**Background**

Builders of packaging machines and small gantries need an AC servo motor with a holding brake and an absolute encoder. Some axes are vertical, so the load must stay up when power fails, and machines must restart without a homing run.

**Goals**

- 750 W: 2.39 N m continuous at 3,000 rpm, 7.16 N m peak, 4,500 rpm at most.
- Hold at least 3.5 N m with no power.
- Report the angle within a turn, and count turns while the drive is off.
- At most 145 mm long behind the mounting face. Both cables can be led away without rising more than 65 mm above the shaft's axis.
- At most 3.4 kg.
- Factory cost of 90 euros or less.

**Constraints**

- Mounting: 80 mm square flange, pilot 70 h7 and 3 high, four M6 socket head screws from behind on a 90 mm circle.
- Shaft: 19 h6, 35 mm out from the flange face, with a 6 mm keyway 25 long and an M5 thread in its end.
- The existing drive gives three phases at 220 V, 3.8 A continuous and 12 A for 3 s. It also gives 5 V, a 3.6 V battery line, and 24 V that can sag to 21.6 V.
- Shaft loads: 390 N radial at the shaft's tip and 147 N axial toward the motor. Each bearing is to last 15,000 hours at 3,000 rpm.
- IP65, except for the plugs on the leads. Surroundings from -20 to 65 °C. Insulation class F (155 °C).
- 30,000 motors a year.
- The maker builds small electric motors. Assembly is by hand at benches with simple presses, so nothing may need shimming or fitting. There is money for one tool per part, so parts should repeat.

**Design reasoning**

**What fits in 145 mm**

The flange, pilot and shaft are given, so my freedom lies behind the mounting face. Front bearing, winding, brake, rear bearing and encoder must share 145 mm.

The winding decides most of it. Coils that span a pole pitch in a one-piece stator would stand about 15 mm out of each end. I choose twelve teeth with one coil each and ten rotor poles, where the end insulators stand only 5.7 mm out. The motor comes to 128.5 mm; the spanning coils would add about 9 mm behind the stack, over half of the 16.5 mm to spare, and more copper to heat.

The brake can sit ahead of the rear bearing or behind it. Behind, the bearings would be about 65 mm apart, and the tip load would put 390 × 110 / 65 = 660 N on the front one. With the brake between them the span is 95.5 mm and the load is 390 × 140.5 / 95.5 = 574 N. The casting's wall at the rear bearing then also separates brake dust from the encoder. The brake goes between.

**Torque from 3.8 A**

The stator is 75 mm outside, 48 mm in the bore and 40 mm long. Rated torque asks for 16.5 kPa of shear at the bore, which is modest. Each tooth carries 45 turns of 0.71 mm wire. I estimate 0.65 N m per ampere hot, so 3.8 A gives 2.47 N m. Forty turns would give 2.20 N m and fail. Fifty would generate about 215 V at 4,500 rpm and leave the drive almost nothing of its 220 V; 45 turns generate about 193 V.

The teeth are separate segments, stamped from 0.5 mm electrical steel and interlocked in the die. Each is wound in the open, then the ring is closed and seam welded. In a closed ring the wire would have to pass a slot mouth of little more than 2 mm. PPS insulators, one shape for both ends, and aramid paper separate wire from steel. A ring-shaped board joins the 24 wire ends, so nobody splices 720,000 ends a year by hand.

The front housing is shrunk over the stator by 0.08 mm. Aluminium outgrows steel, and 50 K of warming takes half of that away. A 2 mm pin in a groove therefore backs up the retaining compound: peak torque is 7.16 / 0.0375 = 191 N at the stator's rim. Epoxy is cast round the coils to lead their heat into the housing.

The rotor is a stack of 80 sheets pressed on a knurl, with ten bonded NdFeB magnets under a glass binding. The running gap is 24 - 23.45 = 0.55 mm.

**Carrying the shaft**

The front bearing must pass over a 19 mm shaft, so its bore is 20 mm. A thin 6804, rated about 4 kN, would last some 1,900 hours under 574 N. A 6004, at 9.4 kN, lasts (9,400 / 574)³ million turns, or 24,000 hours at 3,000 rpm.

Behind sits a 6202, which I fix in place so that the encoder's gap stays put. The front bearing slides in its seat under a 75 N wave washer. The rear one takes 147 + 75 = 222 N axially and 184 N radially, an equivalent load of about 480 N, which gives 22,000 hours. A screwed spring-steel retainer holds its outer ring.

The shaft is C45, turned, hardened under the seal and ground. Its worst bending is in the 19.5 mm relief at the front bearing's rear edge, about 23 MPa before any notch factor. A factor of 3 for the relief's sharp corners makes 69 MPa, and C45 bears some 250 MPa in rotating bending, so the shaft is strong enough.

**Holding on without power**

A permanent-magnet brake would have less play, but its coil must cancel the magnet within a band of current, and copper's resistance rises by 39% from 20 to 120 °C. I use springs to clamp and a coil to release.

Six springs of 43 N press an armature on a phenolic friction disc. Two faces at a mean radius of 26 mm give 2 × 0.3 × 258 × 0.026 = 4.0 N m at the lowest friction I expect, and 5.4 N m at the compound's nominal 0.4.

The air gap is 0.2 mm. Shims are ruled out, so three spacers ground to 7.6 mm set it against a 3.8 mm armature and a 3.6 mm disc. At 120 °C and 21.6 V I estimate a pull of 450 N against the springs' 258 N, with release still possible at 0.36 mm. That leaves 0.16 mm for wear, less up to 0.04 mm for the tolerances of these parts.

**Keeping the brake out of the encoder**

An optical encoder needs a clean glass disc, costs more and would sit next to a friction brake. I choose a 6 mm magnet on the shaft's end and a sensor chip facing it. Two latches on the same board count turns on the battery.

The price is sensitivity to the brake's stray field. A drawn steel cup surrounds the magnet, and by estimate the latches see 15 mT from the magnet and up to 6.6 mT from the brake. Two dowels centre the board, so its place needs no adjusting.

**Two castings and two leads**

A tube with two end pieces would add a second joint to seal and centre. I use two housings: the front one with flange and stator, the rear one with brake and encoder. They meet on a 77 mm spigot with an O-ring, under four M3 x 50 screws.

At this volume and price both are die-cast in A380, then machined where fits and threads need it. The castings and cover come to about 0.63 kg; iron would add about 1 kg and break the mass limit. The flutes at the corners clear a plain M6 head by 0.3 mm and a knurled one by 0.19 mm, with the screw central in its hole, and the lobes between them narrow outward by 1.5° so that the die's slides can draw.

The 220 V circuit stays in the front housing and all low voltage in the rear one, so no wire crosses the joint. Each lead enters through a moulded cap whose gland lies along the motor. An upright gland would need its 8.8 mm nut and some 27 mm for the cable's bend, more than the 25 mm above the body. Laid flat, the highest nut reaches 54.6 mm above the axis, and the encoder's cable passes beside the power cap.

Bearings, shaft seal, O-ring, magnets, brake coil, connectors and fasteners are bought.

**Getting it together**

The stator goes into the front housing at 150 °C and is potted. Core, magnets, front bearing and brake hub go on the shaft. The rear housing, with the brake already in it, is lowered over the hub while 24 V frees the disc, and the shaft is turned until the teeth meet. The rear bearing is then pressed on with the shaft itself on the anvil, so no force passes through balls. Only then does the rotor enter the stator, guided against the magnets' pull. Encoder, shaft seal, leads, caps and cover follow.

Four screws open the encoder for service. The brake is buried: reaching it means pulling the rotor and pressing off the rear bearing. I accept that for the longer bearing span.

**Against the brief**

- Continuous torque: 2.47 N m by estimate, to be tested, as seal and bearing drag and the iron's losses must fit in the 0.08 N m to spare; their sum is still to be done. Peak torque and 4,500 rpm: to be tested. At 12 A, 12 × 0.65 = 7.8 N m leaves only 8% for the steel's saturation, which must be calculated first.
- Holding: not shown yet. I calculate 4.0 N m new and about 3.9 N m at the wear limit, but a tenth less spring force would use up the margin over 3.5 N m. The springs' tolerance and their slackening at up to 129 °C have to be worked out, and springs and coil resized if they take more. Release on low voltage is to be tested. The braked shaft has about 0.6° of play, from the disc's teeth and the armature's guides.
- Angle and turn counting: to be tested with the brake released.
- Length: met, 128.5 of 145 mm. Cable exits: met, 54.6 of 65 mm at the highest nut, if the leads are bent sideways; left free, they loop higher.
- Mass: met, about 3 of 3.4 kg.
- Mounting and shaft sizes: met, with an 80 mm flange, a 70 h7 pilot 3 high, four 6.5 mm holes for M6 screws on a 90 mm circle, and a 19 h6 shaft 35 mm out with a 6 x 25 keyway and M5 thread. One flange screw needs a ball-ended key, as the encoder cap's boss stands in a straight key's way.
- Bearings: met for fatigue, 22,000 hours or more each against 15,000. Grease life roughly halves with every 15 K above 70 °C, so a grease must be chosen for up to 129 °C, and its life calculated and tested.
- IP65: to be tested.
- 65 °C surroundings: missed at full load. The case runs 54 to 64 K above the air by estimate, so it may reach 65 + 64 = 129 °C. NBR seals (100 °C) would allow unbroken full load only to about 35 °C, so the shaft seal is FKM and all others, the bearings' included, are HNBR (150 °C). The encoder's plugs now set the limit: they are rated for 85 °C, and if they get as hot as the case, they allow unbroken full load only to 85 - 64 = 21 °C. Above that the motor is derated. Before it is released for full load in 65 °C, the leads and the encoder's board, plugs and chips must be chosen for the heat measured beside them; the model doesn't have such parts yet. Warming by 109 K, from 20 to 129 °C, also takes away about all of the stator's shrink, so the hold of its compound and pin alone must be tested at that heat. The brake's release must then be worked out for a coil above 120 °C, which leaves less than 0.16 mm for wear. Running at -20 °C is to be tested.
- Class F: to be tested. The winding reaches 131 to 141 °C by estimate, at full load in 65 °C surroundings, which leaves 155 - 141 = 14 K at the least. Ordinary FR4 is rated for only about 130 °C, so the wiring board is a glass-epoxy laminate rated for 155 °C, like the wire and the resin; it costs somewhat more. The winding's temperature is still to be tested, and so is that of the phase socket and plug beside it, which are rated for 150 °C. The winding has no sensor, so the drive must guard it.
- Cost: not costed, so parts and labour must be priced against the 90 euros before release. Die-cast housings, the magnetic encoder and sintered brake parts serve it.
- 30,000 a year by hand: served by repeated parts and ground spacers, but the assembly time per motor isn't known yet and must be estimated. The terminal pins are the delicate point: their knurl is 0.04 mm over a hole in brittle PPS, which must be moulded within 0.02 mm. Whether the thin walls beside it survive the tightest fit uncracked is to be tested.

design.py (build123d, millimetres) builds the pieces and their assembly, and ends with product, the parts list, where each made piece names the folder of its shop programs. Its other words: bodies: what moves as one, the first standing still; joins: how the copies of a body hold; joints: a tree, each at 0 in the pose drawn; after: joints that move first; flexible: thin and springy; stops: copies that meet at the end of a range; springs: their two ends; cables: drawn only; order: each copy with the way it comes from, and how far; show: about six seconds of the product at work; stands: false if it is held, hung or bolted down; mounted: what a wall, door or bench holds; in_place: wound, tied or threaded where it sits; carries: the load of its use; yearly: how many are made in a year; spec: the ratings, loads, sizes and flows of such a product; drives: what moves each axis; tolerances: datums, sizes and fits that matter, by piece. Part 1 of 3:

FILE: design.py
"""AC servo motor, 750 W, 80 mm flange, with holding brake and absolute encoder."""
import functools
import math

from build123d import *

# Round pieces are built about Z, the shaft's direction, with Y up. A name that ends in _Z is a station from the flange face.

# ---- Mounting face: 80 mm servo flange, pilot 70 h7, PCD 90, shaft 19 h6 with a DIN 6885 keyway
FRAME = 80
FLANGE_T, FLANGE_CORNER, FLANGE_CHAMFER = 8, 5, 0.6
PILOT_D, PILOT_H = 70, 3
BOLT_CIRCLE, BOLT_HOLE, BOLT_CHAMFER_D = 90, 6.5, 7.8
BOLT_SEAT_D, BOLT_SEAT_DEPTH = 10.5, 0.2  # spot faces behind the flange for ISO 4762 M6 heads
POCKET_R0, POCKET_R1, POCKET_ANGLE, POCKET_DEPTH = 24, 30, 68, 3.3
SHAFT_D, SHAFT_OUT = 19, 35
KEY_W, KEYWAY_DEPTH = 6, 3.5
KEYWAY_L = 25
CENTRE_D = 6
SHAFT_TAP, SHAFT_TAP_DEPTH = 5, 10
SHAFT_ANGLE = 250  # where the keyway points

# ---- Outside of the housings
FRONT_L, REAR_L = 73.5, 55
FLUTE, FLUTE_R, LOBE_R = 25.8, 8.5, 3
NOTCH_L, NOTCH_WALL, NOTCH_FLOOR, NOTCH_R = 12.5, 31.3, 15.5, 5.5
REAR_EDGE_R = 0.6
BOSS_L, BOSS_INNER, BOSS_H = 16, 9.5, 0.4
PAD_L, PAD_W, PAD_H = 21.2, 27.6, 0.6
TIE_X, TIE_Y, TIE_D = 22, 36, 3
TIE_L, TIE_HOLE, TIE_SEAT_D, WASHER_D, WASHER_T = 50, 3.4, 6, 5.6, 1
LABEL_SIDE, LABEL_T, LABEL_Z, LABEL_X = 13, 0.1, -39, 16
DRAFT, CORE_DRAFT, STOCK, LEAD_IN = 1.5, 0.9, 0.4, 0.5  # degrees, degrees, machining stock, chamfers
CAST_R, REAM_STOCK, RELIEF_W, RELIEF_DEPTH = 1, 0.2, 0.9, 0.25

# ---- Cable caps and glands
POWER_CAP_Z, ENCODER_CAP_Z, ENCODER_CAP_X = -60.2, -119.7, -20.3
POWER_CAP = dict(base=(20.6, 27), body=(20, 25.2), high=13.6, screws=(8.2, 11.3), scallop=(9, 12, 3.7), gland=7.2, nut=10.3, edge=1.1, draft=2)
ENCODER_CAP = dict(base=(13.8, 20), body=(13.2, 15.8), high=13.4, screws=(4.9, 7.9), scallop=(5.3, 8.5, 3), gland=7.1, nut=8.4, edge=0.5, draft=1)
CAP_BASE_T, CAP_DRAFT, CAP_SCREW_D = 2.3, 1, 1.6
CAP_WALL, CAP_SCREW_L, CAP_HOLE = 1.5, 5, 1.9
GASKET_T, GASKET_SEAT, GASKET_INSET, GASKET_WEB = 1.2, 0.95, 0.55, 3.2
GLAND_D, GLAND_PITCH, GLAND_BORE, GLAND_GRIP = 11, 0.75, 7.6, 4.2
GLAND_RUNOUT, GLAND_RELIEF_D = 1.2, 10  # the glands' threads are cut after moulding
NUT_D, NUT_L, NUT_RIBS, NUT_RIB_L, NUT_RIB_H, NUT_NOSE_L, NUT_AF = 13.6, 8.8, 36, 6, 0.3, 1.6, 11
NUT_CORE_D, NUT_BORE_L, NUT_CONE_L, BUSH_SQUEEZE = 10.3, 6.5, 0.8, 0.4
POWER_CABLE_D, ENCODER_CABLE_D = 6.8, 6
WIRE_SLOT_W, WIRE_SLOT_L, WIRE_SLOT_Z = 14, 3.6, -66.7  # window for the phase plug
WIRE_HOLE_W, WIRE_HOLE_L, WIRE_HOLE_DEPTH = 10.2, 8.2, 18.5  # lets the encoder lead's plugs through
GROMMET_WALL, GROMMET_L, GROMMET_LIP, GROMMET_PRESS, SLEEVE_L = 0.9, 4.6, 0.35, 0.4, 11.5
PHASE_PITCH, PHASE_SOCKET_W, PHASE_SOCKET_H, PHASE_SOCKET_Y, PHASE_GRIP = 4.4, 14.6, 3.6, (25.4, 33), 4.6
TONGUE_W, TONGUE_T, TONGUE_RISE, PHASE_HEAD_L, PHASE_HEAD_PLAY = 12.3, 2, 0.85, 5.5, 0.3
EARTH_X, EARTH_Z, EARTH_BOSS_D, EARTH_BOSS_H, EARTH_SCREW_L = 6.8, -58.4, 6, 3.2, 5
TAG_D, TAG_L, TAG_W, TAG_T, TAG_ANGLE = 5.5, 5, 3, 0.3, -50
PLUG_L, PLUG_NOSE, PLUG_PITCH, PLUG_ANGLE, POWER_PLUG_AT, ENCODER_PLUG_AT = 22, 8, 4.2, 20, (98, 62), (88, 90)

# ---- Seal and bearings
SEAL_D, SEAL_W, SEAL_Z = 30, 4, -1.2
LIP_D = 27
FRONT_BEARING, REAR_BEARING = (20, 42, 12), (15, 35, 11)  # 6004 and 6202: bore, outside, width
WAVE_D, WAVE_BORE, WAVE_T, WAVE_H, WAVE_Z = 41.6, 35, 0.5, 2, -4  # 4 high when free
FRONT_BEARING_Z = WAVE_Z - FRONT_BEARING[2]
REAR_BEARING_Z = -111
FRONT_FLOOR_Z, FRONT_ROOM_D, FRONT_HUB_D = -3.5, 72, 47.2
RIBS, RIB_T, RIB_Z = 8, 2.6, -10.5
CHANNEL_R, CHANNEL_ANGLE, CHANNEL_DRAFT = 6.5, 31, 0.6  # shallow channels thin the eight lobes
SPIGOT_D, SPIGOT_L, SPIGOT_PLAY, REGISTER_L = 77, 3.6, 0.04, 3.8  # 77 H7/f6
ORING_BORE, ORING_CORD, GROOVE_W, GROOVE_DEPTH = 75, 1, 1.3, 0.8
PIN_MOUTH = 0.6  # chamfer on the 2 mm dowels' holes, over their diameter
DOWEL_D, DOWEL_L, DOWEL_SLIP, DOWEL_MOUTH, DOWEL_AT = 3, 8, 3.2, 3.8, (TIE_X, -TIE_Y)

# ---- Stator: 12 wound segments
SLOTS, STATOR_D, STATOR_BORE, STACK_L, SHEET = 12, 75, 48, 40, 0.5
STACK_Z = -18  # front end of both stacks
TOOTH_W, TIP_W, TIP_Y, TOOTH_Y, YOKE_Y = 6.4, 10.4, 24.3, 25.2, 33.3
TONGUE_R, TONGUE_AT, BOND = 0.7, 36, 0.02
SHRINK = 0.08  # the stator over its bore; half of it is left after 50 K of warming, about none at 129 C
LOCK_D, LOCK_H, LOCK_TIGHT, STATOR_LOCKS = 1.2, 0.25, 0.01, ((0, 26.8), (0, 31.3))  # half-sheared pegs lock each sheet into the next
PEG_D, PEG_HOLE, PEG_Y, PEG_L = 1.5, 1.6, 34.7, 2.5  # the die's pilot hole takes the insulator's peg
CLOCK_D, CLOCK_L, CLOCK_Z, CLOCK_GROOVE_W, CLOCK_GROOVE_Y = 2, 4, -56, 2.2, 36.4  # a pin in the housing runs in a groove of the top tooth
PAPER_T, PAPER_OUT, END_T, END_R, END_WALL_H, END_WALL_RADII = 0.25, 2.5, 1.2, 1, 5.7, (24.2, 35.6)
COIL_STEPS, COIL_BUILD, COIL_WIRE, COIL_TURNS = 4, 4.1, 0.71, 45  # 0.88 ohm a phase, 9.6 A/mm2
LEAD_R, LEAD_ANGLE, LEAD_HOLE = 34.6, 7.5, 1.3  # the pins stand in the middle of the insulator's outer cheek
PIN_D, PIN_L, PIN_OUT, WRAP_H = 1, 6, 0.5, 1.5  # terminal pins, with the coil's ends wrapped on them
PIN_KNURL_D, PIN_KNURL_L = 1.04, 2.5  # the pin's foot, which bites into the insulator
WIRING_D, WIRING_BORE, WIRING_T = 73, 49.6, 1.2
TERMINAL_Y, TERMINAL_HOLE = 27, 1.2  # U, V, W
POTTING_BORE = 48.3
LOCK_CLEAR_D, LOCK_CLEAR_H = LOCK_D + 0.6, LOCK_H + 0.1
LAYERS = round(STACK_L / SHEET)
STACK_END_Z = STACK_Z - STACK_L
WIRING_Z = STACK_END_Z - END_WALL_H
TERMINALS = [(k * PHASE_PITCH, TERMINAL_Y) for k in (-1, 0, 1)]

# ---- Rotor: 10 poles
POLES, CORE_D, CORE_BORE, KNURL = 10, 41, 23, 0.06
MAGNET_W, MAGNET_T, MAGNET_L, BINDING_T, POLE_RIB_W, POLE_RIB_H = 10.6, 2.7, 39.5, 0.25, 1.9, 0.7
ROTOR_LOCKS, ROTOR_LOCK_R, ROTOR_LOCK_D = 5, 16, 2
BALANCE_D, BALANCE_BORE, BALANCE_T, COLLAR_D = 46, 23.1, 1, 26
HUB_Z, HUB_L, HUB_BORE, HUB_PLAY, HUB_KEY_L, HUB_KEYWAY, HUB_LEAD_IN = -75, 14.5, 20, 0.03, 10, 2.8, 0.5
HUB_RECESS_D, HUB_RECESS, HUB_CLIP_PLAY = 29, 2.7, 0.1
NECK_D, SHAFT_END_Z, PRESS, BEARING_PRESS = 19.5, -113.5, 0.02, 0.005
FRONT_JOURNAL, REAR_JOURNAL = FRONT_BEARING[0] + BEARING_PRESS, REAR_BEARING[0] + BEARING_PRESS
REAR_CLIP = dict(groove=14.3, wide=1.1, thick=1, back=2.2, lug=3.6, eye=1.7)  # DIN 471 15 x 1
HUB_CLIP = dict(groove=19, wide=1.3, thick=1.2, back=2.6, lug=4, eye=2)  # DIN 471 20 x 1.2

# ---- Holding brake: 4 N m, 24 V
# The springs press with 258 N, which holds 4 N m down to a friction of 0.3. At 120 C and 21.6 V the coil lifts them over a gap of 0.36.
BRAKE_Z, BRAKE_L, BRAKE_D, BRAKE_BORE, BRAKE_PLAY = -98.5, 18.5, 71, 22, 0.1
WINDING_R0, WINDING_R1, WINDING_DEPTH, WINDING_CORNER = 18.5, 28, 13.5, 0.5
BRAKE_GAP, ARMATURE_T, PLATE_D, PLATE_T, PLATE_BORE = 0.2, 3.8, 72, 2.4, 41
DISC_D, DISC_T, DISC_WEB, LINING_BORE = 56, 3.6, 3, 48
TEETH, SPLINE_ROOT, SPLINE_TIP, SPLINE_PLAY, SPLINE_TIP_PLAY = 16, 34, 37.6, 0.06, 0.2  # play at each flank, and over tips and roots
BRAKE_R, MOUNT_R = 31.7, 31  # circles of the springs and spacers, and of the mounting screws
SPRING_ANGLES, SPACER_ANGLES, MOUNT_ANGLES = (75, 105, 195, 225, 315, 345), (15, 135, 255), (45, 165, 285)
SPRING_D, SPRING_WIRE, SPRING_COILS, SPRING_FREE, SPRING_POCKET_D, SPRING_POCKET = 5.2, 0.9, 8, 16.3, 5.5, 12  # 43 N each
SPACER_D, SPACER_BORE, GUIDE_PLAY, MOUNT_NOTCH_W = 6.4, 3.3, 0.1, 6.2
COIL_EXIT_D, COIL_EXIT_R, COIL_EXIT_ANGLE = 3.2, 25, 27  # the coil's leads leave through the body's back
M3, M3_HOLE, MOUNT_SCREW_L, PLATE_SCREW_L = 3, 3.4, 25, 16
POLE_Z = BRAKE_Z + BRAKE_L
ARMATURE_Z = POLE_Z + BRAKE_GAP
DISC_Z = ARMATURE_Z + ARMATURE_T
PLATE_Z = DISC_Z + DISC_T
SPACER_L = PLATE_Z - POLE_Z
SPRING_L = SPRING_POCKET + BRAKE_GAP

# ---- Inside of the rear housing, encoder and end cover
BRAKE_ROOM_D, BRAKE_SEAT_H, SHOULDER_D, REAR_HUB_D = 73.2, 1.5, 30, 41
BULKHEAD_T, DISH_R, DISH = 3, 26, 4  # the bulkhead is dished toward its rim
LOBE_CORE_AT, LOBE_CORE_D, LOBE_CORE_L = (-20.4, 34.9), 6, 21  # blind holes lighten the lobes from behind
RING_PROUD = 0.15  # the fixed bearing stands out of its seat, so that the retainer clamps it
HUB_SCREW_R, HUB_BOSS_D, RETAINER_ANGLES, STANDOFF_ANGLES = 21.2, 6.4, (8, 128, 248), (68, 188, 308)
MOUNT_BOSS_D = 6.4
BRAKE_WAY_D, BRAKE_WAY_R, BRAKE_WAY_ANGLE, BRAKE_WAY_Z, BRAKE_WAY_BORE = 6, 30.2, 22, -108.6, 2.6  # lets the brake's plug through the bulkhead
LOCATOR_D, LOCATOR_L, LOCATOR_DEPTH, LOCATOR_R, LOCATOR_ANGLES = 2, 14, 4, 20.3, (45, 225)  # two dowels centre the encoder board
LOCATOR_FIT, LOCATOR_SLOT, LOCATOR_CLEAR = 2.05, 2.8, 2.5
RETAINER_D, RETAINER_BORE, RETAINER_T, RETAINER_SCREW_L = 50, 29, 1.5, 8
SHIELD_D, SHIELD_H, SHIELD_T, SHIELD_R, SHIELD_BORE = 54, 6, 0.8, 1.7, 16
STANDOFF_L, STANDOFF_AF, STANDOFF_STUD, STANDOFF_DEPTH, STANDOFF_CLEAR, BOARD_SCREW_L = 8, 5, 6, 4.5, 6.3, 5
HOLDER_D, HOLDER_H, HOLDER_PIN_D, HOLDER_PIN_L = 10, 3.2, 5, 5.5
SENSE_D, SENSE_T, SENSE_POCKET_D = 6, 2.5, 6.1
LATCH_R, LATCH_ANGLES = 8, (-45, -135)  # the turn counter's two magnetic latches, on the board
BOARD_D, BOARD_T, BOARD_HOLE = 50, 1.6, 3.2
BOARD_ANGLE, SOCKET_R, SOCKET_PITCH, SOCKET_L, SOCKET_H, PLUG_OUT = RETAINER_ANGLES[1], 23.4, 1.25, 4.1, 3.6, 2.4
SOCKET_ANGLES = {5: BOARD_ANGLE + 16.5, 4: BOARD_ANGLE - 16.5, 2: BRAKE_WAY_ANGLE}  # by their ways: signals; battery and brake; brake coil
ENCODER_ROOM_D, COVER_D, COVER_AF, COVER_T, COVER_PLAY = 67.6, 70.6, 75.2, 2.5, 0.2
COVER_SCREW_R, COVER_EAR_R, COVER_BOSS_R, COVER_COLLAR_D, COVER_SCREW_L = 34, 4, 4.3, 5.8, 8
RATING_W, RATING_H, RATING_SUNK = 44, 28, 0.4
REAR_Z = -FRONT_L - REAR_L
SHIELD_Z = REAR_BEARING_Z - RETAINER_T
HUB_FACE_Z = REAR_BEARING_Z + RING_PROUD
BOARD_Z = HUB_FACE_Z - STANDOFF_L
COVER_Z = REAR_Z + COVER_T

UP, DOWN = (Align.CENTER, Align.CENTER, Align.MIN), (Align.CENTER, Align.CENTER, Align.MAX)
COARSE = {1.6: 0.35, 3: 0.5, 5: 0.8}


def tan(degrees):
    return math.tan(math.radians(degrees))


def polar(radius, degrees):
    return radius * math.cos(math.radians(degrees)), radius * math.sin(math.radians(degrees))


def around(radius, angles):
    return [Location((*polar(radius, a), 0), (0, 0, a)) for a in angles]


def outline(points, plane=Plane.XY):
    """A closed outline; a third number rounds that corner."""
    with BuildSketch() as sketch:
        with BuildLine():
            Polyline(*[p[:2] for p in points], close=True)
        make_face()
        for x, y, radius in (p for p in points if len(p) == 3):
            fillet(sketch.vertices().sort_by_distance((x, y, 0))[0], radius)
    return plane * sketch.sketch


def half_section(*points):
    """(radius, z) corners, to be revolved about Z."""
    return outline(points, Plane.XZ)


def drafted(sketch, height, angle):
    """The sketch raised along Z by height (lowered, if that is negative); its walls lean in."""
    base = Plane(origin=(0, 0, sketch.faces()[0].center().Z))
    with BuildPart() as prism:
        extrude(sketch, abs(height), dir=(0, 0, height))
        draft(prism.faces().filter_by(lambda f: abs(f.normal_at().Z) < 0.01), base, math.copysign(angle, height))
    return prism.part


def sharp_edges(part, radius, z0, z1):
    """Edges that are not yet blended, outside a radius and between two stations."""
    faces = {}
    for face in part.faces():
        for edge in face.edges():
            faces.setdefault(edge, []).append(face)
    middles = {edge: edge.position_at(0.5) for edge, pair in faces.items() if len(pair) == 2}
    return [edge for edge, p in middles.items() if z0 < p.Z < z1 and math.hypot(p.X, p.Y) > radius and faces[edge][0].normal_at(p).get_angle(faces[edge][1].normal_at(p)) > 20]


def tapping(d, grip):
    """Depths of the thread and of the drill's full diameter, for a screw that goes in by grip."""
    return grip + 1.5 * COARSE[d], grip + 3 * COARSE[d] + 0.05


def tapped_hole(d, grip):
    """Half section of a blind tapped hole that runs down from z = 0."""
    thread, drilled = tapping(d, grip)
    core = (d - COARSE[d]) / 2
    return half_section((0, 0), (d / 2, 0), (d / 2, -thread), (core, -thread), (core, -drilled), (0, -drilled - core * tan(31)))


@functools.cache
def tap(d, grip):
    with BuildPart() as hole:
        revolve(tapped_hole(d, grip), Axis.Z)
    return hole.part


def reamed(d, deep, mouth, angle):
    """A blind reamed hole with a chamfered mouth; the drill goes on under it."""
    pilot, drilled = (d - REAM_STOCK) / 2, deep + 0.6
    with BuildPart() as hole:
        revolve(half_section((0, 0), (mouth / 2, 0), (d / 2, (d - mouth) / 2 / tan(angle / 2)), (d / 2, -deep), (pilot, -deep), (pilot, -drilled), (0, -drilled - pilot * tan(31))), Axis.Z)
    return hole.part


def top(height):
    """The plane on top of a housing: its x is the piece's X, its y the piece's -Z."""
    return Plane(origin=(0, height, 0), x_dir=(1, 0, 0), z_dir=(0, 1, 0))


def corners(x, y):
    return [(x, y), (-x, y), (-x, -y), (x, -y)]


def four(x, y):
    return [(x, y), (-y, x), (-x, -y), (y, -x)]


def fluted_section():
    """The lobes narrow outward, for the die's slides; the flutes pass an M6 screw's head."""
    lean = FLUTE - (FRAME / 2 - FLUTE) * tan(DRAFT)
    corner = [(FRAME / 2, lean, LOBE_R), (FLUTE, FLUTE, FLUTE_R), (lean, FRAME / 2, LOBE_R)]
    return outline([(*four(x, y)[k], r) for k in range(4) for x, y, r in corner])


TIES = four(TIE_X, TIE_Y)
BOLTS = [polar(BOLT_CIRCLE / 2, a) for a in range(45, 360, 90)]
PAD_Y, BOSS_Y = FRAME / 2 + PAD_H, FRAME / 2 + BOSS_H
POWER_CAP_HOLES = [(x, -POWER_CAP_Z + y) for y, x in corners(*POWER_CAP["screws"])]
ENCODER_CAP_HOLES = [(ENCODER_CAP_X + x, -ENCODER_CAP_Z - FRONT_L + y) for y, x in corners(*ENCODER_CAP["screws"])]
TIE_GRIP, CAP_GRIP, EARTH_GRIP = TIE_L - (REAR_L - NOTCH_L) - WASHER_T, CAP_SCREW_L - CAP_BASE_T, EARTH_SCREW_L - TAG_T - WASHER_T
DOWEL_DEPTH = DOWEL_L / 2 + 0.5


# ================================================================ housings
def pilot_pocket():
    with BuildSketch(Plane.XY.offset(PILOT_H)) as sketch:
        Circle(POCKET_R1)
        Circle(POCKET_R0, mode=Mode.SUBTRACT)
        Polygon((0, 0), polar(PILOT_D, -POCKET_ANGLE / 2), polar(PILOT_D, POCKET_ANGLE / 2), align=None, mode=Mode.INTERSECT)
        fillet(sketch.vertices(), 0.7)
    return sketch.sketch


def front_room():
    """What the die's core leaves hollow in the front housing, before the ribs."""
    back, seat, hub = -FRONT_L - STOCK, FRONT_BEARING[1] / 2 - STOCK, FRONT_HUB_D / 2
    step, lean = -FRONT_L + REGISTER_L - STOCK, tan(CORE_DRAFT)
    bore, floor, pocket = STATOR_D / 2 - STOCK, FRONT_FLOOR_Z, WAVE_Z + WAVE_H - STOCK
    return half_section(
        (0, back), (SPIGOT_D / 2 - STOCK, back), (SPIGOT_D / 2 - STOCK - 0.1, step), (bore, step + STOCK), (bore - (STACK_Z - step) * lean, STACK_Z - STOCK),
        (FRONT_ROOM_D / 2, STACK_Z - STOCK), (FRONT_ROOM_D / 2 - (floor - STACK_Z) * tan(DRAFT), floor, 1.5), (hub + (floor - FRONT_BEARING_Z) * tan(DRAFT), floor, 1.5),
        (hub, FRONT_BEARING_Z, 0.8), (seat, FRONT_BEARING_Z), (seat - (pocket - FRONT_BEARING_Z) * tan(DRAFT), pocket, CAST_R),
        (LIP_D / 2 - STOCK, pocket), (LIP_D / 2 - STOCK - 0.1, SEAL_Z + STOCK), (0, SEAL_Z + STOCK))


@functools.cache
def front_core():
    with BuildPart() as core:
        revolve(front_room(), Axis.Z)
        with BuildPart(mode=Mode.PRIVATE) as rib:
            with BuildSketch(Plane.XY.offset(FRONT_FLOOR_Z)):
                Rectangle((FRONT_ROOM_D - FRONT_HUB_D) / 2 + 3, RIB_T)
            extrude(amount=RIB_Z - FRONT_FLOOR_Z, taper=2 * DRAFT)
            fillet(rib.edges().group_by(Axis.Z)[0].filter_by(Axis.X), 0.9)
        with PolarLocations((FRONT_HUB_D + FRONT_ROOM_D) / 4 + 0.5, RIBS):
            add(rib.part, mode=Mode.SUBTRACT)
        fillet(sharp_edges(core.part, FRONT_HUB_D / 2 - 0.5, RIB_Z - 0.1, 0), 0.8)
        start, end, reach = -FRONT_L + REGISTER_L - STOCK, FRONT_FLOOR_Z - 0.1, SPIGOT_D / 2 - STOCK - 0.15
        with BuildPart(mode=Mode.PRIVATE) as channel:
            revolve(half_section((0, start), (CHANNEL_R, start), (CHANNEL_R - (end - start) * tan(CHANNEL_DRAFT), end, CAST_R), (0, end)), Axis.Z)
        with Locations(*[polar(reach - CHANNEL_R, a + side * CHANNEL_ANGLE) for a in range(0, 360, 90) for side in (1, -1)]):
            add(channel.part)
    return core.part


@functools.cache
def front_skin():
    """The outside of the front housing as it is cast."""
    with BuildPart() as skin:
        with BuildSketch(Plane.XY.offset(STOCK)):
            RectangleRounded(FRAME, FRAME, FLANGE_CORNER)
        extrude(amount=-FLANGE_T - 2)
        chamfer(skin.edges().group_by(Axis.Z)[-1], FLANGE_CHAMFER + STOCK)
        revolve(half_section((0, STOCK), (FRAME, STOCK), (FRAME, -FLANGE_T + 30 * tan(1)), (0, -FLANGE_T - 50 * tan(1))), Axis.Z, mode=Mode.INTERSECT)  # draft on the flange's back
        extrude(fluted_section().moved(Pos(Z=-FLANGE_T / 2)), FRONT_L + STOCK - FLANGE_T / 2, dir=(0, 0, -1))
        pilot, seal = PILOT_D / 2 + STOCK, SEAL_D / 2 - STOCK
        revolve(half_section((0, 0), (pilot + 0.15, 0), (pilot, PILOT_H), (0, PILOT_H)), Axis.Z)
        revolve(half_section((0, PILOT_H), (seal, PILOT_H), (seal - 0.2, SEAL_Z + STOCK), (0, SEAL_Z + STOCK)), Axis.Z, mode=Mode.SUBTRACT)
        for angle in range(0, 360, 90):
            extrude(pilot_pocket().rotate(Axis.Z, angle), -POCKET_DEPTH, taper=5, mode=Mode.SUBTRACT)
        with BuildSketch(top(FRAME / 2)):
            with Locations((0, -POWER_CAP_Z)):
                RectangleRounded(PAD_W + 0.4, PAD_L + 0.4, 2.5)
        extrude(amount=PAD_H, taper=18)
        with BuildSketch(top(PAD_Y)):
            with Locations((EARTH_X, -EARTH_Z)):
                Circle(EARTH_BOSS_D / 2 + 0.15)
        extrude(amount=EARTH_BOSS_H + STOCK, taper=3)
    return skin.part


@functools.cache
def front_casting():
    with BuildPart() as casting:
        add(front_skin())
        add(front_core(), mode=Mode.SUBTRACT)
    return casting.part


FRONT_BORE = [(SPIGOT_D / 2 + 0.3, -FRONT_L), (SPIGOT_D / 2, -FRONT_L + 0.8), (SPIGOT_D / 2, -FRONT_L + REGISTER_L), (STATOR_D / 2, -FRONT_L + REGISTER_L + 1),
              (STATOR_D / 2, STACK_Z - 2), (STATOR_D / 2 + 0.3, STACK_Z - 1), (STATOR_D / 2 + 0.3, STACK_Z), (FRONT_ROOM_D / 2 - 1, STACK_Z)]
FRONT_SEAT = [(FRONT_BEARING[1] / 2 + LEAD_IN, FRONT_BEARING_Z), (FRONT_BEARING[1] / 2, FRONT_BEARING_Z + LEAD_IN), (FRONT_BEARING[1] / 2, WAVE_Z + WAVE_H), (LIP_D / 2, WAVE_Z + WAVE_H), (LIP_D / 2, SEAL_Z + 1)]
SEAL_SEAT = [(SEAL_D / 2 + LEAD_IN, PILOT_H), (SEAL_D / 2, PILOT_H - 0.9), (SEAL_D / 2, SEAL_Z), (LIP_D / 2 - 1, SEAL_Z)]
PILOT = [(PILOT_D / 2 - 0.3, PILOT_H), (PILOT_D / 2, PILOT_H - 0.3), (PILOT_D / 2, 0), (FRAME, 0)]


def make_front_housing():
    with BuildPart() as housing:
        add(front_casting())
        revolve(half_section(*PILOT, (FRAME, PILOT_H)), Axis.Z, mode=Mode.SUBTRACT)
        revolve(half_section((0, PILOT_H), *SEAL_SEAT, (0, SEAL_Z)), Axis.Z, mode=Mode.SUBTRACT)
        revolve(half_section((0, -FRONT_L - 1), (FRAME, -FRONT_L - 1), (FRAME, -FRONT_L), *FRONT_BORE, (0, STACK_Z)), Axis.Z, mode=Mode.SUBTRACT)
        revolve(half_section((0, FRONT_BEARING_Z), *FRONT_SEAT, (0, SEAL_Z + 1)), Axis.Z, mode=Mode.SUBTRACT)
        with Locations(*BOLTS):
            CounterSinkHole(BOLT_HOLE / 2, BOLT_CHAMFER_D / 2, FLANGE_T + 1, 90)
        with Locations(*[(x, y, BOLT_SEAT_DEPTH - FLANGE_T) for x, y in BOLTS]):
            Cylinder(BOLT_SEAT_D / 2, 1, align=DOWN, mode=Mode.SUBTRACT)
        with Locations(*[Location((x, y, -FRONT_L), (180, 0, 0)) for x, y in TIES]):
            add(tap(TIE_D, TIE_GRIP), mode=Mode.SUBTRACT)
        with Locations(Location((*DOWEL_AT, -FRONT_L), (180, 0, 0))):
            add(reamed(DOWEL_D, DOWEL_DEPTH, DOWEL_MOUTH, 90), mode=Mode.SUBTRACT)
        with BuildSketch(top(PAD_Y)):  # the window for the phase plug
            with Locations((0, -WIRE_SLOT_Z)):
                SlotOverall(WIRE_SLOT_W, WIRE_SLOT_L)
        extrude(amount=-6, mode=Mode.SUBTRACT)
        with Locations(top(PAD_Y)):
            with Locations(*POWER_CAP_HOLES):
                add(tap(CAP_SCREW_D, CAP_GRIP), mode=Mode.SUBTRACT)
            with Locations((0, -CLOCK_Z)):
                CounterSinkHole(CLOCK_D / 2, (CLOCK_D + PIN_MOUTH) / 2, CLOCK_L, 90)
            with Locations((EARTH_X, -EARTH_Z, EARTH_BOSS_H)):
                Cylinder(EARTH_BOSS_D, 1, align=UP, mode=Mode.SUBTRACT)
                add(tap(M3, EARTH_GRIP), mode=Mode.SUBTRACT)
    return housing.part


def rear(z):
    """A station in the rear housing's own coordinates, which start at its joint face."""
    return z + FRONT_L


def cover_outline(more, z=0):
    with BuildSketch(Plane.XY.offset(z)) as sketch:
        Circle(COVER_D / 2 + more)
        with PolarLocations(COVER_SCREW_R, 4):
            Circle(COVER_EAR_R + more)
        fillet([v for v in sketch.vertices() if min(abs(v.X), abs(v.Y)) > 1], 3 - more)
    return sketch.sketch


def encoder_room(z):
    with BuildSketch(Plane.XY.offset(z)) as sketch:
        Circle(ENCODER_ROOM_D / 2)
        with PolarLocations(COVER_SCREW_R, 4):
            Circle(COVER_BOSS_R, mode=Mode.SUBTRACT)
        fillet(sketch.vertices(), 1.5)
    return sketch.sketch


def bearing_hub(z, more):
    """The rear bearing's hub with its screw bosses, and six ribs; three of them end in bosses for the brake."""
    with BuildSketch(Plane.XY.offset(z)) as sketch:
        Circle(REAR_HUB_D / 2 + more)
        with Locations(*around(HUB_SCREW_R, RETAINER_ANGLES + STANDOFF_ANGLES)):
            Circle(HUB_BOSS_D / 2 + more)
        with Locations(*around(0, MOUNT_ANGLES)):
            Rectangle(FRAME, RIB_T + 2 * more)
        with Locations(*around(MOUNT_R + 5, MOUNT_ANGLES)):
            SlotCenterToCenter(10, MOUNT_BOSS_D + 2 * more)
        fillet([v for v in sketch.vertices() if math.hypot(v.X, v.Y) < MOUNT_R - 1], CAST_R)
    return sketch.sketch


COVER_SEAT_Z = COVER_Z + GASKET_SEAT
MOUNT_GRIP = MOUNT_SCREW_L - BRAKE_L
HUB_GRIP = max(RETAINER_SCREW_L - RETAINER_T - SHIELD_T, STANDOFF_STUD)
COVER_GRIP = COVER_SCREW_L - COVER_T - GASKET_SEAT


def boss_plan(height, more):
    front = REAR_L - BOSS_L - more
    return outline([(-NOTCH_WALL, REAR_L), (-NOTCH_WALL, front, 1.2), (0.8 - FLUTE, front, 2.2), (0.8 - FLUTE, front - 2.5), (-BOSS_INNER, front - 2.5), (-BOSS_INNER, REAR_L)], top(height))


@functools.cache
def rear_skin():
    """The outside of the rear housing as it is cast."""
    with BuildPart() as skin:
        extrude(fluted_section().moved(Pos(Z=STOCK)), REAR_L + STOCK, dir=(0, 0, -1))
        reach = FRAME / 2 + 1 - NOTCH_WALL
        notch = outline([(NOTCH_FLOOR, NOTCH_WALL, NOTCH_R), (NOTCH_WALL, NOTCH_WALL), (NOTCH_WALL, NOTCH_WALL + reach), (NOTCH_FLOOR - reach * tan(DRAFT), NOTCH_WALL + reach)], Plane.XY.offset(-REAR_L))
        with BuildPart(mode=Mode.PRIVATE) as cut:  # room for a housing screw's head; its seat leans, for draft
            extrude(notch, NOTCH_L, dir=(0, 0, 1))
            split(bisect_by=Plane(origin=(0, TIE_Y, NOTCH_L - REAR_L - 0.2), z_dir=(0, -tan(1), 1)), keep=Keep.BOTTOM)
        with PolarLocations(0, 4):
            add(cut.part, mode=Mode.SUBTRACT)
        fillet(skin.faces().sort_by(Axis.Z)[0].edges(), REAR_EDGE_R)
        with BuildPart() as boss:  # carries the encoder cap
            loft([boss_plan(NOTCH_FLOOR + NOTCH_R + 1, 0.5), boss_plan(BOSS_Y, 0)], ruled=True)
            fillet(boss.edges().group_by(Axis.Y)[-1].sort_by(Axis.X)[0], 0.9)
            fillet(boss.faces().sort_by(Axis.Z)[0].edges().sort_by(Axis.Y)[-1], REAR_EDGE_R)
        spigot = SPIGOT_D / 2 + STOCK
        revolve(half_section((0, 0), (spigot + 0.15, 0), (spigot, SPIGOT_L + STOCK), (0, SPIGOT_L + STOCK)), Axis.Z)
    return skin.part


@functools.cache
def brake_core():
    """What the die leaves hollow ahead of the bulkhead."""
    floor, mouth, seat = rear(HUB_FACE_Z) - STOCK + BULKHEAD_T, SPIGOT_L + STOCK, rear(BRAKE_Z) + STOCK
    wall, land, shoulder = BRAKE_ROOM_D / 2, BRAKE_D / 2 - STOCK, rear(REAR_BEARING_Z) + REAR_BEARING[2] - STOCK
    rim, high = floor - DISH, seat + BRAKE_SEAT_H - floor + DISH
    with BuildPart() as core:
        revolve(half_section((0, mouth), (wall, mouth), (wall - (mouth - rim) * tan(CHANNEL_DRAFT), rim, CAST_R), (DISH_R, floor), (0, floor)), Axis.Z)
        add(drafted(bearing_hub(rim, high * tan(DRAFT)), high, DRAFT), mode=Mode.SUBTRACT)
        fillet(sharp_edges(core.part, REAR_HUB_D / 2 - 1, rim - 1, floor + 0.3), 0.6)
        revolve(half_section((0, seat + BRAKE_SEAT_H), (land, seat + BRAKE_SEAT_H), (land - 0.1, seat), (SHOULDER_D / 2 - STOCK, seat), (SHOULDER_D / 2 - STOCK - 0.15, shoulder), (0, shoulder)), Axis.Z)
    return core.part


@functools.cache
def encoder_core():
    """What the die leaves hollow behind the bulkhead."""
    face, seat, wall = rear(HUB_FACE_Z) - STOCK, rear(COVER_SEAT_Z), BRAKE_ROOM_D / 2
    bore, shoulder = REAR_BEARING[1] / 2 - STOCK, rear(REAR_BEARING_Z) + REAR_BEARING[2] - STOCK
    with BuildPart() as core:
        add(drafted(encoder_room(seat), face - seat, DRAFT))
        revolve(half_section((0, seat), (wall, seat), (wall, face - DISH), (DISH_R, face), (0, face)), Axis.Z, mode=Mode.INTERSECT)
        add(drafted(cover_outline(COVER_PLAY + 0.15, -REAR_L), seat + REAR_L, 2.7))
        revolve(half_section((0, face), (bore, face), (bore - (shoulder - face) * tan(DRAFT), shoulder, CAST_R), (0, shoulder)), Axis.Z)
    return core.part


def lobe_cores():
    """The fourth lobe carries the encoder cap."""
    with BuildPart() as pin:
        revolve(half_section((0, -REAR_L), (LOBE_CORE_D / 2, -REAR_L), (LOBE_CORE_D / 2 - LOBE_CORE_L * tan(DRAFT), LOBE_CORE_L - REAR_L, 2), (0, LOBE_CORE_L - REAR_L)), Axis.Z)
    return [Pos(x, y) * pin.part for x, y in four(*LOBE_CORE_AT)[1:]]


def oval(more, z):
    """The outline of the encoder lead's way, at a depth and grown by more."""
    grown = 2 * (more + min(z, 0) * tan(DRAFT))
    with BuildSketch(Plane.XY.offset(z)) as sketch:
        SlotOverall(WIRE_HOLE_W + grown, WIRE_HOLE_L + grown)
    return sketch.sketch


def wire_hole():
    """The cored way from the encoder's room to its cap."""
    return top(BOSS_Y).location * Pos(ENCODER_CAP_X, -rear(ENCODER_CAP_Z)) * drafted(oval(0, 0), -WIRE_HOLE_DEPTH, DRAFT)


def brake_way():
    """The cored way through the bulkhead; it narrows toward the brake."""
    long = GROMMET_L + 1
    with BuildPart() as hole:
        with Locations((*polar(BRAKE_WAY_R, BRAKE_WAY_ANGLE), rear(BRAKE_WAY_Z))):
            Cone(BRAKE_WAY_D / 2 + long * tan(DRAFT), BRAKE_WAY_D / 2, long, align=DOWN)
    return hole.part


@functools.cache
def rear_casting():
    with BuildPart() as casting:
        add(rear_skin())
        add([wire_hole(), brake_way(), *lobe_cores()], mode=Mode.SUBTRACT)
        add(brake_core(), mode=Mode.SUBTRACT)
        add(encoder_core(), mode=Mode.SUBTRACT)
    return casting.part


SPIGOT_R, GROOVE_AT = (SPIGOT_D - SPIGOT_PLAY) / 2, 1.1
SPIGOT = [(BRAKE_ROOM_D / 2 - 1, SPIGOT_L), (SPIGOT_R - LEAD_IN, SPIGOT_L), (SPIGOT_R, SPIGOT_L - LEAD_IN), (SPIGOT_R, 0), (FRAME, 0)]
BRAKE_SEAT = [((BRAKE_D + BRAKE_PLAY) / 2 + 0.2, rear(BRAKE_Z) + BRAKE_SEAT_H + 0.8), ((BRAKE_D + BRAKE_PLAY) / 2, rear(BRAKE_Z) + BRAKE_SEAT_H), ((BRAKE_D + BRAKE_PLAY) / 2, rear(BRAKE_Z)),
              (SHOULDER_D / 2, rear(BRAKE_Z)), (SHOULDER_D / 2, rear(BRAKE_Z) - 2.5)]
REAR_SEAT = [(DISH_R + 0.6, rear(HUB_FACE_Z)), (REAR_BEARING[1] / 2 + LEAD_IN, rear(HUB_FACE_Z)), (REAR_BEARING[1] / 2, rear(HUB_FACE_Z) + LEAD_IN),
             (REAR_BEARING[1] / 2, rear(REAR_BEARING_Z) + REAR_BEARING[2]), (SHOULDER_D / 2 - 1, rear(REAR_BEARING_Z) + REAR_BEARING[2])]


def make_rear_housing():
    with BuildPart() as housing:
        add(rear_casting())
        revolve(half_section(*SPIGOT, (FRAME, SPIGOT_L + 1), (SPIGOT[0][0], SPIGOT_L + 1)), Axis.Z, mode=Mode.SUBTRACT)
        groove = SPIGOT_D / 2 - GROOVE_DEPTH
        revolve(half_section((groove, GROOVE_AT), (FRAME / 2, GROOVE_AT), (FRAME / 2, GROOVE_AT + GROOVE_W), (groove, GROOVE_AT + GROOVE_W)), Axis.Z, mode=Mode.SUBTRACT)
        revolve(half_section((0, BRAKE_SEAT[0][1]), *BRAKE_SEAT, (0, BRAKE_SEAT[-1][1])), Axis.Z, mode=Mode.SUBTRACT)
        revolve(half_section((0, REAR_SEAT[0][1] - 1), (REAR_SEAT[0][0], REAR_SEAT[0][1] - 1), *REAR_SEAT, (0, REAR_SEAT[-1][1])), Axis.Z, mode=Mode.SUBTRACT)
        with Locations(*[(x, y, NOTCH_L - REAR_L) for x, y in TIES]):
            Cylinder(TIE_HOLE / 2, REAR_L - NOTCH_L, align=UP, mode=Mode.SUBTRACT)
            Cylinder(TIE_SEAT_D / 2, 1, align=DOWN, mode=Mode.SUBTRACT)
        with Locations(DOWEL_AT):
            CounterSinkHole(DOWEL_SLIP / 2, DOWEL_MOUTH / 2, DOWEL_DEPTH, 90)
        with Locations(*[(*polar(MOUNT_R, a), rear(BRAKE_Z)) for a in MOUNT_ANGLES]):
            add(tap(M3, MOUNT_GRIP), mode=Mode.SUBTRACT)
        with Locations(*[Location((*polar(HUB_SCREW_R, a), rear(HUB_FACE_Z)), (180, 0, 0)) for a in RETAINER_ANGLES + STANDOFF_ANGLES]):
            add(tap(M3, HUB_GRIP), mode=Mode.SUBTRACT)
        with Locations(*[Location((*polar(LOCATOR_R, a), rear(HUB_FACE_Z)), (180, 0, 0)) for a in LOCATOR_ANGLES]):
            add(reamed(LOCATOR_D, LOCATOR_DEPTH, LOCATOR_D + PIN_MOUTH, 90), mode=Mode.SUBTRACT)
        with Locations(*[Location((x, y, rear(COVER_SEAT_Z)), (180, 0, 0)) for x, y in four(COVER_SCREW_R, 0)]):
            add(tap(M3, COVER_GRIP), mode=Mode.SUBTRACT)
        with Locations(top(BOSS_Y)):
            with Locations(*ENCODER_CAP_HOLES):
                add(tap(CAP_SCREW_D, CAP_GRIP), mode=Mode.SUBTRACT)
    return housing.part


def make_end_cover():
    """Its inner face lies on z = 0, the outside toward +Z."""
    with BuildPart() as cover:
        add(drafted(cover_outline(0), COVER_T, 3))
        with BuildSketch():  # flats on the ears, where the gate is cut
            Rectangle(COVER_AF, COVER_AF)
        extrude(amount=COVER_T, taper=2, mode=Mode.INTERSECT)
        with BuildSketch(Plane.XY.offset(COVER_T)):  # sunk field for the rating label
            RectangleRounded(RATING_W + 2, RATING_H + 2, 2)
        extrude(amount=-RATING_SUNK, taper=20, mode=Mode.SUBTRACT)
        sink = (6.8 - M3_HOLE) / 2
        for x, y in four(COVER_SCREW_R, 0):
            with Locations((x, y)):  # collars limit the gasket's squeeze
                Cone(COVER_COLLAR_D / 2 - 0.05, COVER_COLLAR_D / 2, GASKET_SEAT, align=DOWN)
            with Locations((x, y, COVER_T)):
                CounterSinkHole(M3_HOLE / 2, M3_HOLE / 2 + sink, COVER_T + GASKET_SEAT, 90)
    return cover.part


def gasket_edge(inset, corner):
    with BuildSketch() as sketch:
        Circle(COVER_D / 2 - inset)
        with PolarLocations(COVER_SCREW_R, 4):
            Circle(COVER_COLLAR_D / 2 + inset, mode=Mode.SUBTRACT)
        fillet(sketch.vertices(), corner)
    return sketch.sketch


def make_cover_gasket():
    """It runs inside the four screws, whose collars locate it."""
    with BuildPart() as gasket:
        extrude(gasket_edge(0.1, 1), GASKET_T)
        extrude(gasket_edge(0.1 + GASKET_WEB, 1), GASKET_T, mode=Mode.SUBTRACT)
    return gasket.part


# ================================================================ caps and glands
def cap_section(cap, inset, z, corner):
    """The outline of a cap's wall, scalloped round its four screws. X points to the gland."""
    x, y, radius = cap["scallop"]
    with BuildSketch(Plane.XY.offset(z)) as sketch:
        Rectangle(cap["body"][0] - 2 * inset, cap["body"][1] - 2 * inset)
        with Locations(*corners(x, y)):
            Circle(radius + inset, mode=Mode.SUBTRACT)
        fillet(sketch.vertices(), corner)
    return sketch.sketch


def gland_plane(cap, x):
    return Plane(origin=(x, 0, cap["gland"]), x_dir=(0, 1, 0), z_dir=(1, 0, 0))


def cap_room(cap):
    with BuildPart() as room:
        add(drafted(cap_section(cap, CAP_WALL - 0.05, 0, 0.55), cap["high"] - CAP_WALL, cap["draft"]))
        fillet(room.faces().sort_by(Axis.Z)[-1].edges(), 0.3)
        extrude(cap_section(cap, GASKET_INSET, 0, 0.8), GASKET_SEAT)
    return room.part


def cap_skin(cap):
    with BuildPart() as skin:
        add(drafted(cap_section(cap, 0, CAP_BASE_T, cap["edge"] + 0.4), cap["high"] - CAP_BASE_T, cap["draft"]))
        fillet(skin.faces().sort_by(Axis.Z)[-1].edges(), cap["edge"])
        with BuildSketch():
            RectangleRounded(*cap["base"], 2)
        extrude(amount=CAP_BASE_T, taper=CAP_DRAFT)
        start, end, y, neck = cap["body"][0] / 2 - CAP_WALL, cap["nut"] + GLAND_GRIP, cap["gland"], GLAND_D / 2  # threaded neck, M11 x 0.75
        revolve(half_section((start, y), (start, y - neck), (end - 0.4, y - neck), (end, y - neck + 0.4), (end, y)), Axis((0, 0, y), (1, 0, 0)))
    return skin.part


def gland_bore(cap):
    start = cap["body"][0] / 2 - CAP_WALL - 1
    with BuildPart() as bore:
        with Locations(gland_plane(cap, start)):
            Cone(GLAND_BORE / 2 - 0.1, GLAND_BORE / 2, cap["nut"] + GLAND_GRIP - start, align=UP)
    return bore.part


def cable_cap(cap):
    with BuildPart() as part:
        add(cap_skin(cap))
        add(cap_room(cap), mode=Mode.SUBTRACT)
        add(gland_bore(cap), mode=Mode.SUBTRACT)
        with Locations(gland_plane(cap, cap["nut"] + GLAND_RUNOUT - RELIEF_W)):
            add(ring(GLAND_D + 1, GLAND_RELIEF_D, RELIEF_W), mode=Mode.SUBTRACT)
        with Locations(*corners(*cap["screws"])):
            Cylinder(CAP_HOLE / 2, CAP_BASE_T, align=UP, mode=Mode.SUBTRACT)
    return part.part


def make_power_cap():
    return cable_cap(POWER_CAP)


def make_encoder_cap():
    return cable_cap(ENCODER_CAP)


def cap_gasket(cap):
    """A shaped seal with a rounded bead, in the rebate under the cap's wall."""
    with BuildPart() as gasket:
        extrude(cap_section(cap, GASKET_INSET + 0.1, 0, 0.8), GASKET_T)
        extrude(cap_section(cap, CAP_WALL + 0.2, 0, 0.4), GASKET_T, mode=Mode.SUBTRACT)
        fillet(gasket.faces().sort_by(Axis.Z)[-1].edges(), 0.4)
    return gasket.part


def make_power_gasket():
    return cap_gasket(POWER_CAP)


def make_encoder_gasket():
    return cap_gasket(ENCODER_CAP)


def make_grommet():
    """A tapered bung round the brake's leads, which keeps the brake's dust from the encoder. Its small end is z = 0."""
    outside, bore = (BRAKE_WAY_D + GROMMET_PRESS) / 2, BRAKE_WAY_BORE / 2
    with BuildPart() as grommet:
        revolve(half_section((bore, 0), (outside, 0, 0.5), (outside + GROMMET_L * tan(DRAFT), -GROMMET_L), (bore, -GROMMET_L)), Axis.Z)
    return grommet.part


def make_encoder_grommet():
    """Lines the cored hole for the encoder's wires; its lip lies on z = 0."""
    with BuildPart() as grommet:
        extrude(oval(GROMMET_LIP, 0), GROMMET_WALL)
        add(drafted(oval(GROMMET_PRESS / 2, 0), -SLEEVE_L, DRAFT))
        add(drafted(oval(-GROMMET_WALL, GROMMET_WALL), -GROMMET_WALL - SLEEVE_L, DRAFT), mode=Mode.SUBTRACT)
        fillet(grommet.faces().sort_by(Axis.Z)[-1].edges() + grommet.faces().sort_by(Axis.Z)[0].edges(), 0.35)
    return grommet.part


NUT_THREAD_L = GLAND_GRIP + 1.5 * GLAND_PITCH


def nut_blank():
    """The nut as it is moulded, before it is drilled and tapped."""
    root, nose = NUT_D / 2 - NUT_RIB_H, NUT_L - NUT_NOSE_L
    with BuildPart() as nut:
        revolve(half_section((0, 0), (root, 0), (root - 0.08, nose), (root - 0.45, nose + 0.3), (root - 0.55, NUT_L - 0.3), (root - 0.85, NUT_L), (0, NUT_L)), Axis.Z)
        with BuildSketch(Plane.XY.offset(nose)):
            Circle(NUT_D / 2)
            RegularPolygon(NUT_AF / 2, 6, major_radius=False, rotation=30, mode=Mode.SUBTRACT)
        extrude(amount=NUT_NOSE_L, mode=Mode.SUBTRACT)
        with BuildPart(mode=Mode.PRIVATE) as rib:
            for z, less in ((0, 0), (NUT_RIB_L, 0.08)):
                with BuildSketch(Plane.XY.offset(z)):
                    Polygon((root - 0.3, -0.6 + less), (NUT_D / 2 - less, less / 2 - 0.22), (NUT_D / 2 - less, 0.22 - less / 2), (root - 0.3, 0.6 - less), align=None)
            loft(ruled=True)
        with PolarLocations(0, NUT_RIBS):
            add(rib.part)
        mouth, core = GLAND_D / 2 + 0.1, NUT_CORE_D / 2 - 0.05
        revolve(half_section((0, 0), (mouth + 0.05, 0), (mouth, GLAND_RUNOUT), (core, GLAND_RUNOUT + 0.3), (core - 0.08, NUT_BORE_L), (GLAND_BORE / 2, NUT_BORE_L + NUT_CONE_L),
                             (GLAND_BORE / 2 - 0.03, NUT_L), (0, NUT_L)), Axis.Z, mode=Mode.SUBTRACT)
    return nut.part


def make_gland_nut():
    with BuildPart() as nut:
        add(nut_blank())
        revolve(half_section((0, 0), (GLAND_D / 2, 0), (GLAND_D / 2, NUT_THREAD_L), (NUT_CORE_D / 2, NUT_THREAD_L), (NUT_CORE_D / 2, NUT_BORE_L), (GLAND_BORE / 2, NUT_BORE_L + NUT_CONE_L),
                             (0, NUT_BORE_L + NUT_CONE_L)), Axis.Z, mode=Mode.SUBTRACT)
    return nut.part

def bush_section(cable):
    """The nut's cone drives the bush on to the cable."""
    bore, outside, long = cable / 2 - 0.1, NUT_CORE_D / 2 - 0.05, NUT_BORE_L - GLAND_GRIP + BUSH_SQUEEZE
    return [(bore, 0), (outside, 0), (outside, long), (GLAND_BORE / 2 + 0.4, long + 0.55), (bore, long + 0.55)]


def make_power_bush():
    with BuildPart() as bush:
        revolve(half_section(*bush_section(POWER_CABLE_D)), Axis.Z)
    return bush.part


def make_encoder_bush():
    with BuildPart() as bush:
        revolve(half_section(*bush_section(ENCODER_CABLE_D)), Axis.Z)
    return bush.part


# ================================================================ rotor
COLLAR_Z = STACK_Z + BALANCE_T
KNURL_END_Z = STACK_END_Z - BALANCE_T - 0.5
HUB_KEY_Z = HUB_Z + (HUB_RECESS + HUB_L) / 2 - 0.1
HUB_SEAT_D, HUB_CLIP_Z = HUB_BORE - HUB_PLAY, HUB_Z + HUB_RECESS - HUB_CLIP_PLAY
REAR_SHOULDER_Z = REAR_BEARING_Z + REAR_BEARING[2]
HOLDER_HOLE = HOLDER_PIN_L + 1.5
SHAFT_FRONT = [(SHAFT_D / 2 - 0.6, SHAFT_OUT), (SHAFT_D / 2, SHAFT_OUT - 0.6), (SHAFT_D / 2, WAVE_Z + 1), (FRONT_JOURNAL / 2, WAVE_Z), (FRONT_JOURNAL / 2, FRONT_BEARING_Z), (COLLAR_D / 2, FRONT_BEARING_Z)]
SHAFT_REAR = [(REAR_JOURNAL / 2 - LEAD_IN, SHAFT_END_Z), (REAR_JOURNAL / 2, SHAFT_END_Z + LEAD_IN), (REAR_JOURNAL / 2, REAR_SHOULDER_Z), (NECK_D / 2 - 0.3, REAR_SHOULDER_Z), (NECK_D / 2, REAR_SHOULDER_Z + 0.3),
              (NECK_D / 2, HUB_Z - 1.2), (HUB_SEAT_D / 2, HUB_Z - 0.2), (HUB_SEAT_D / 2, HUB_Z + HUB_L), (CORE_BORE / 2 - LEAD_IN, HUB_Z + HUB_L),
              ((CORE_BORE + KNURL) / 2, KNURL_END_Z), ((CORE_BORE + KNURL) / 2, COLLAR_Z), (COLLAR_D / 2, COLLAR_Z)]

CLIP_GROOVES = [(clip["groove"], z, clip["wide"]) for clip, z in ((REAR_CLIP, REAR_BEARING_Z), (HUB_CLIP, HUB_CLIP_Z))]  # diameter, front flank, width
REAR_RELIEFS = [(REAR_BEARING[0] - 2 * RELIEF_DEPTH, REAR_SHOULDER_Z, RELIEF_W), (HUB_BORE - 2 * RELIEF_DEPTH, HUB_Z + HUB_L, RELIEF_W)]
FRONT_RELIEF = (FRONT_BEARING[0] - 2 * RELIEF_DEPTH, FRONT_BEARING_Z + RELIEF_W, RELIEF_W)


def make_shaft():
    """Both keyways are 6 N9 and point to +X."""
    with BuildPart() as shaft:
        revolve(half_section((0, SHAFT_OUT), *SHAFT_FRONT, *SHAFT_REAR[::-1], (0, SHAFT_END_Z)), Axis.Z)
        for d, z, wide in (*CLIP_GROOVES, *REAR_RELIEFS, FRONT_RELIEF):
            revolve(half_section((d / 2, z), (SHAFT_D, z), (SHAFT_D, z - wide), (d / 2, z - wide)), Axis.Z, mode=Mode.SUBTRACT)
        with BuildSketch(Plane.YZ.offset(SHAFT_D / 2 - KEYWAY_DEPTH)):
            with Locations((0, SHAFT_OUT)):
                SlotOverall(2 * KEYWAY_L, KEY_W, rotation=90)
        extrude(amount=KEY_W, mode=Mode.SUBTRACT)
        with BuildSketch(Plane.YZ.offset(HUB_BORE / 2 - KEYWAY_DEPTH)):
            with Locations((0, HUB_KEY_Z)):
                SlotOverall(HUB_KEY_L, KEY_W, rotation=90)
        extrude(amount=KEY_W, mode=Mode.SUBTRACT)
        with Locations((0, 0, SHAFT_OUT)):
            add(tap(SHAFT_TAP, SHAFT_TAP_DEPTH), mode=Mode.SUBTRACT)
            Cone(0, CENTRE_D / 2, CENTRE_D / 2 / tan(30), align=DOWN, mode=Mode.SUBTRACT)
        with Locations(Location((0, 0, SHAFT_END_Z), (180, 0, 0))):
            add(reamed(HOLDER_PIN_D, HOLDER_HOLE, CENTRE_D, 60), mode=Mode.SUBTRACT)
    return shaft.part


def rotor_outline():
    """Low ribs place the ten magnets."""
    with BuildSketch() as sketch:
        Circle(CORE_D / 2)
        with PolarLocations(CORE_D / 2, POLES):
            RectangleRounded(2 * POLE_RIB_H, POLE_RIB_W, 0.25)
    return sketch.sketch


ROTOR_LOCK_PLACES = [polar(ROTOR_LOCK_R, 360 / ROTOR_LOCKS * k + 180 / POLES) for k in range(ROTOR_LOCKS)]


def make_rotor_lamination():
    with BuildPart() as lamination:
        extrude(rotor_outline(), SHEET)
        Hole(CORE_BORE / 2)
        with Locations(*[(x, y, SHEET) for x, y in ROTOR_LOCK_PLACES]):
            Cylinder((ROTOR_LOCK_D + LOCK_TIGHT) / 2, LOCK_H, align=UP)
        with Locations(*ROTOR_LOCK_PLACES):
            Cylinder(ROTOR_LOCK_D / 2, LOCK_H, align=UP, mode=Mode.SUBTRACT)
    return lamination.part


def ring(outside, bore, high):
    with BuildPart() as part:
        with BuildSketch():
            Circle(outside / 2)
            Circle(bore / 2, mode=Mode.SUBTRACT)
        extrude(amount=high)
    return part.part


def make_balance_plate():
    """Its holes clear the pegs of the core's last sheet."""
    with BuildPart() as plate:
        add(ring(BALANCE_D, BALANCE_BORE, BALANCE_T))
        with Locations(*ROTOR_LOCK_PLACES):
            Hole(ROTOR_LOCK_D / 2 + 0.3)
    return plate.part


def make_magnet():
    with BuildPart() as magnet:
        with BuildSketch() as section:
            Circle(CORE_D / 2 + MAGNET_T)
            Circle(CORE_D / 2 + BOND, mode=Mode.SUBTRACT)
            Rectangle(CORE_D, MAGNET_W, align=(Align.MIN, Align.CENTER), mode=Mode.INTERSECT)
            fillet(section.vertices(), 0.3)
        extrude(amount=MAGNET_L)
    return magnet.part


def make_binding():
    return ring(CORE_D + 2 * (MAGNET_T + BINDING_T), CORE_D + 2 * MAGNET_T, STACK_L)


# ================================================================ stator
HALF = 180 / SLOTS


def segment_outline():
    """One tooth, along +Y, with its part of the yoke: a tongue on one side and a groove on the other."""
    with BuildSketch() as sketch:
        Circle((STATOR_D + SHRINK) / 2)
        Circle(STATOR_BORE / 2, mode=Mode.SUBTRACT)
        right = [(TIP_W / 2, STATOR_BORE / 2 - 2), (TIP_W / 2, TIP_Y), (TOOTH_W / 2, TOOTH_Y), (TOOTH_W / 2, YOKE_Y), (YOKE_Y * tan(HALF), YOKE_Y), (FRAME * tan(HALF), FRAME)]
        Polygon(*right, *[(-x, y) for x, y in right[::-1]], align=None, mode=Mode.INTERSECT)
        fillet([v for v in sketch.vertices() if v.Y < YOKE_Y + 0.1 and abs(v.X) < TIP_W / 2 + 0.1], 0.25)
        with Locations(polar(TONGUE_AT, 90 + HALF)):
            Circle(TONGUE_R)
        with Locations(polar(TONGUE_AT, 90 - HALF)):
            Circle(TONGUE_R + BOND, mode=Mode.SUBTRACT)
        with Locations((0, CLOCK_GROOVE_Y)):
            RectangleRounded(CLOCK_GROOVE_W, 4, 0.3, align=(Align.CENTER, Align.MIN), mode=Mode.SUBTRACT)
        fillet([v for v in sketch.vertices() if v.Y > STATOR_D / 2 - 0.1], 0.25)
        with Locations((0, PEG_Y)):
            Circle(PEG_HOLE / 2, mode=Mode.SUBTRACT)
    return sketch.sketch


def make_stator_lamination():
    with BuildPart() as lamination:
        extrude(segment_outline(), SHEET)
        with Locations(*[(x, y, SHEET) for x, y in STATOR_LOCKS]):
            Cylinder((LOCK_D + LOCK_TIGHT) / 2, LOCK_H, align=UP)
        with Locations(*STATOR_LOCKS):
            Cylinder(LOCK_D / 2, LOCK_H, align=UP, mode=Mode.SUBTRACT)
    return lamination.part


CORE_X, COIL_Y0, COIL_Y1 = TOOTH_W / 2 + PAPER_T, TOOTH_Y + PAPER_T, YOKE_Y - PAPER_T
PIN_PLACES = [polar(LEAD_R, 90 + a) for a in (LEAD_ANGLE, -LEAD_ANGLE)]
PIN_FLOOR = END_WALL_H + WIRING_T + PIN_OUT - PIN_L


def slot_middle(y, less):
    """How far a tooth's share of the slot reaches at y."""
    return y * tan(HALF) - less / math.cos(math.radians(HALF))


def end_wall(y0, y1):
    """A cheek of the bobbin between two heights, inside the tooth's sector."""
    with BuildSketch() as sketch:
        Polygon(*[(side * slot_middle(y, 0.1), y) for side, y in ((-1, y0), (1, y0), (1, y1), (-1, y1))], align=None)
        Circle(END_WALL_RADII[1], mode=Mode.INTERSECT)
        Circle(END_WALL_RADII[0], mode=Mode.SUBTRACT)
        with Locations(*[polar(TONGUE_AT, 90 + side * HALF) for side in (1, -1)]):  # lets the next segment's tongue by
            Circle(TONGUE_R + 0.15, mode=Mode.SUBTRACT)
    return drafted(sketch.sketch, END_WALL_H, 0.6)
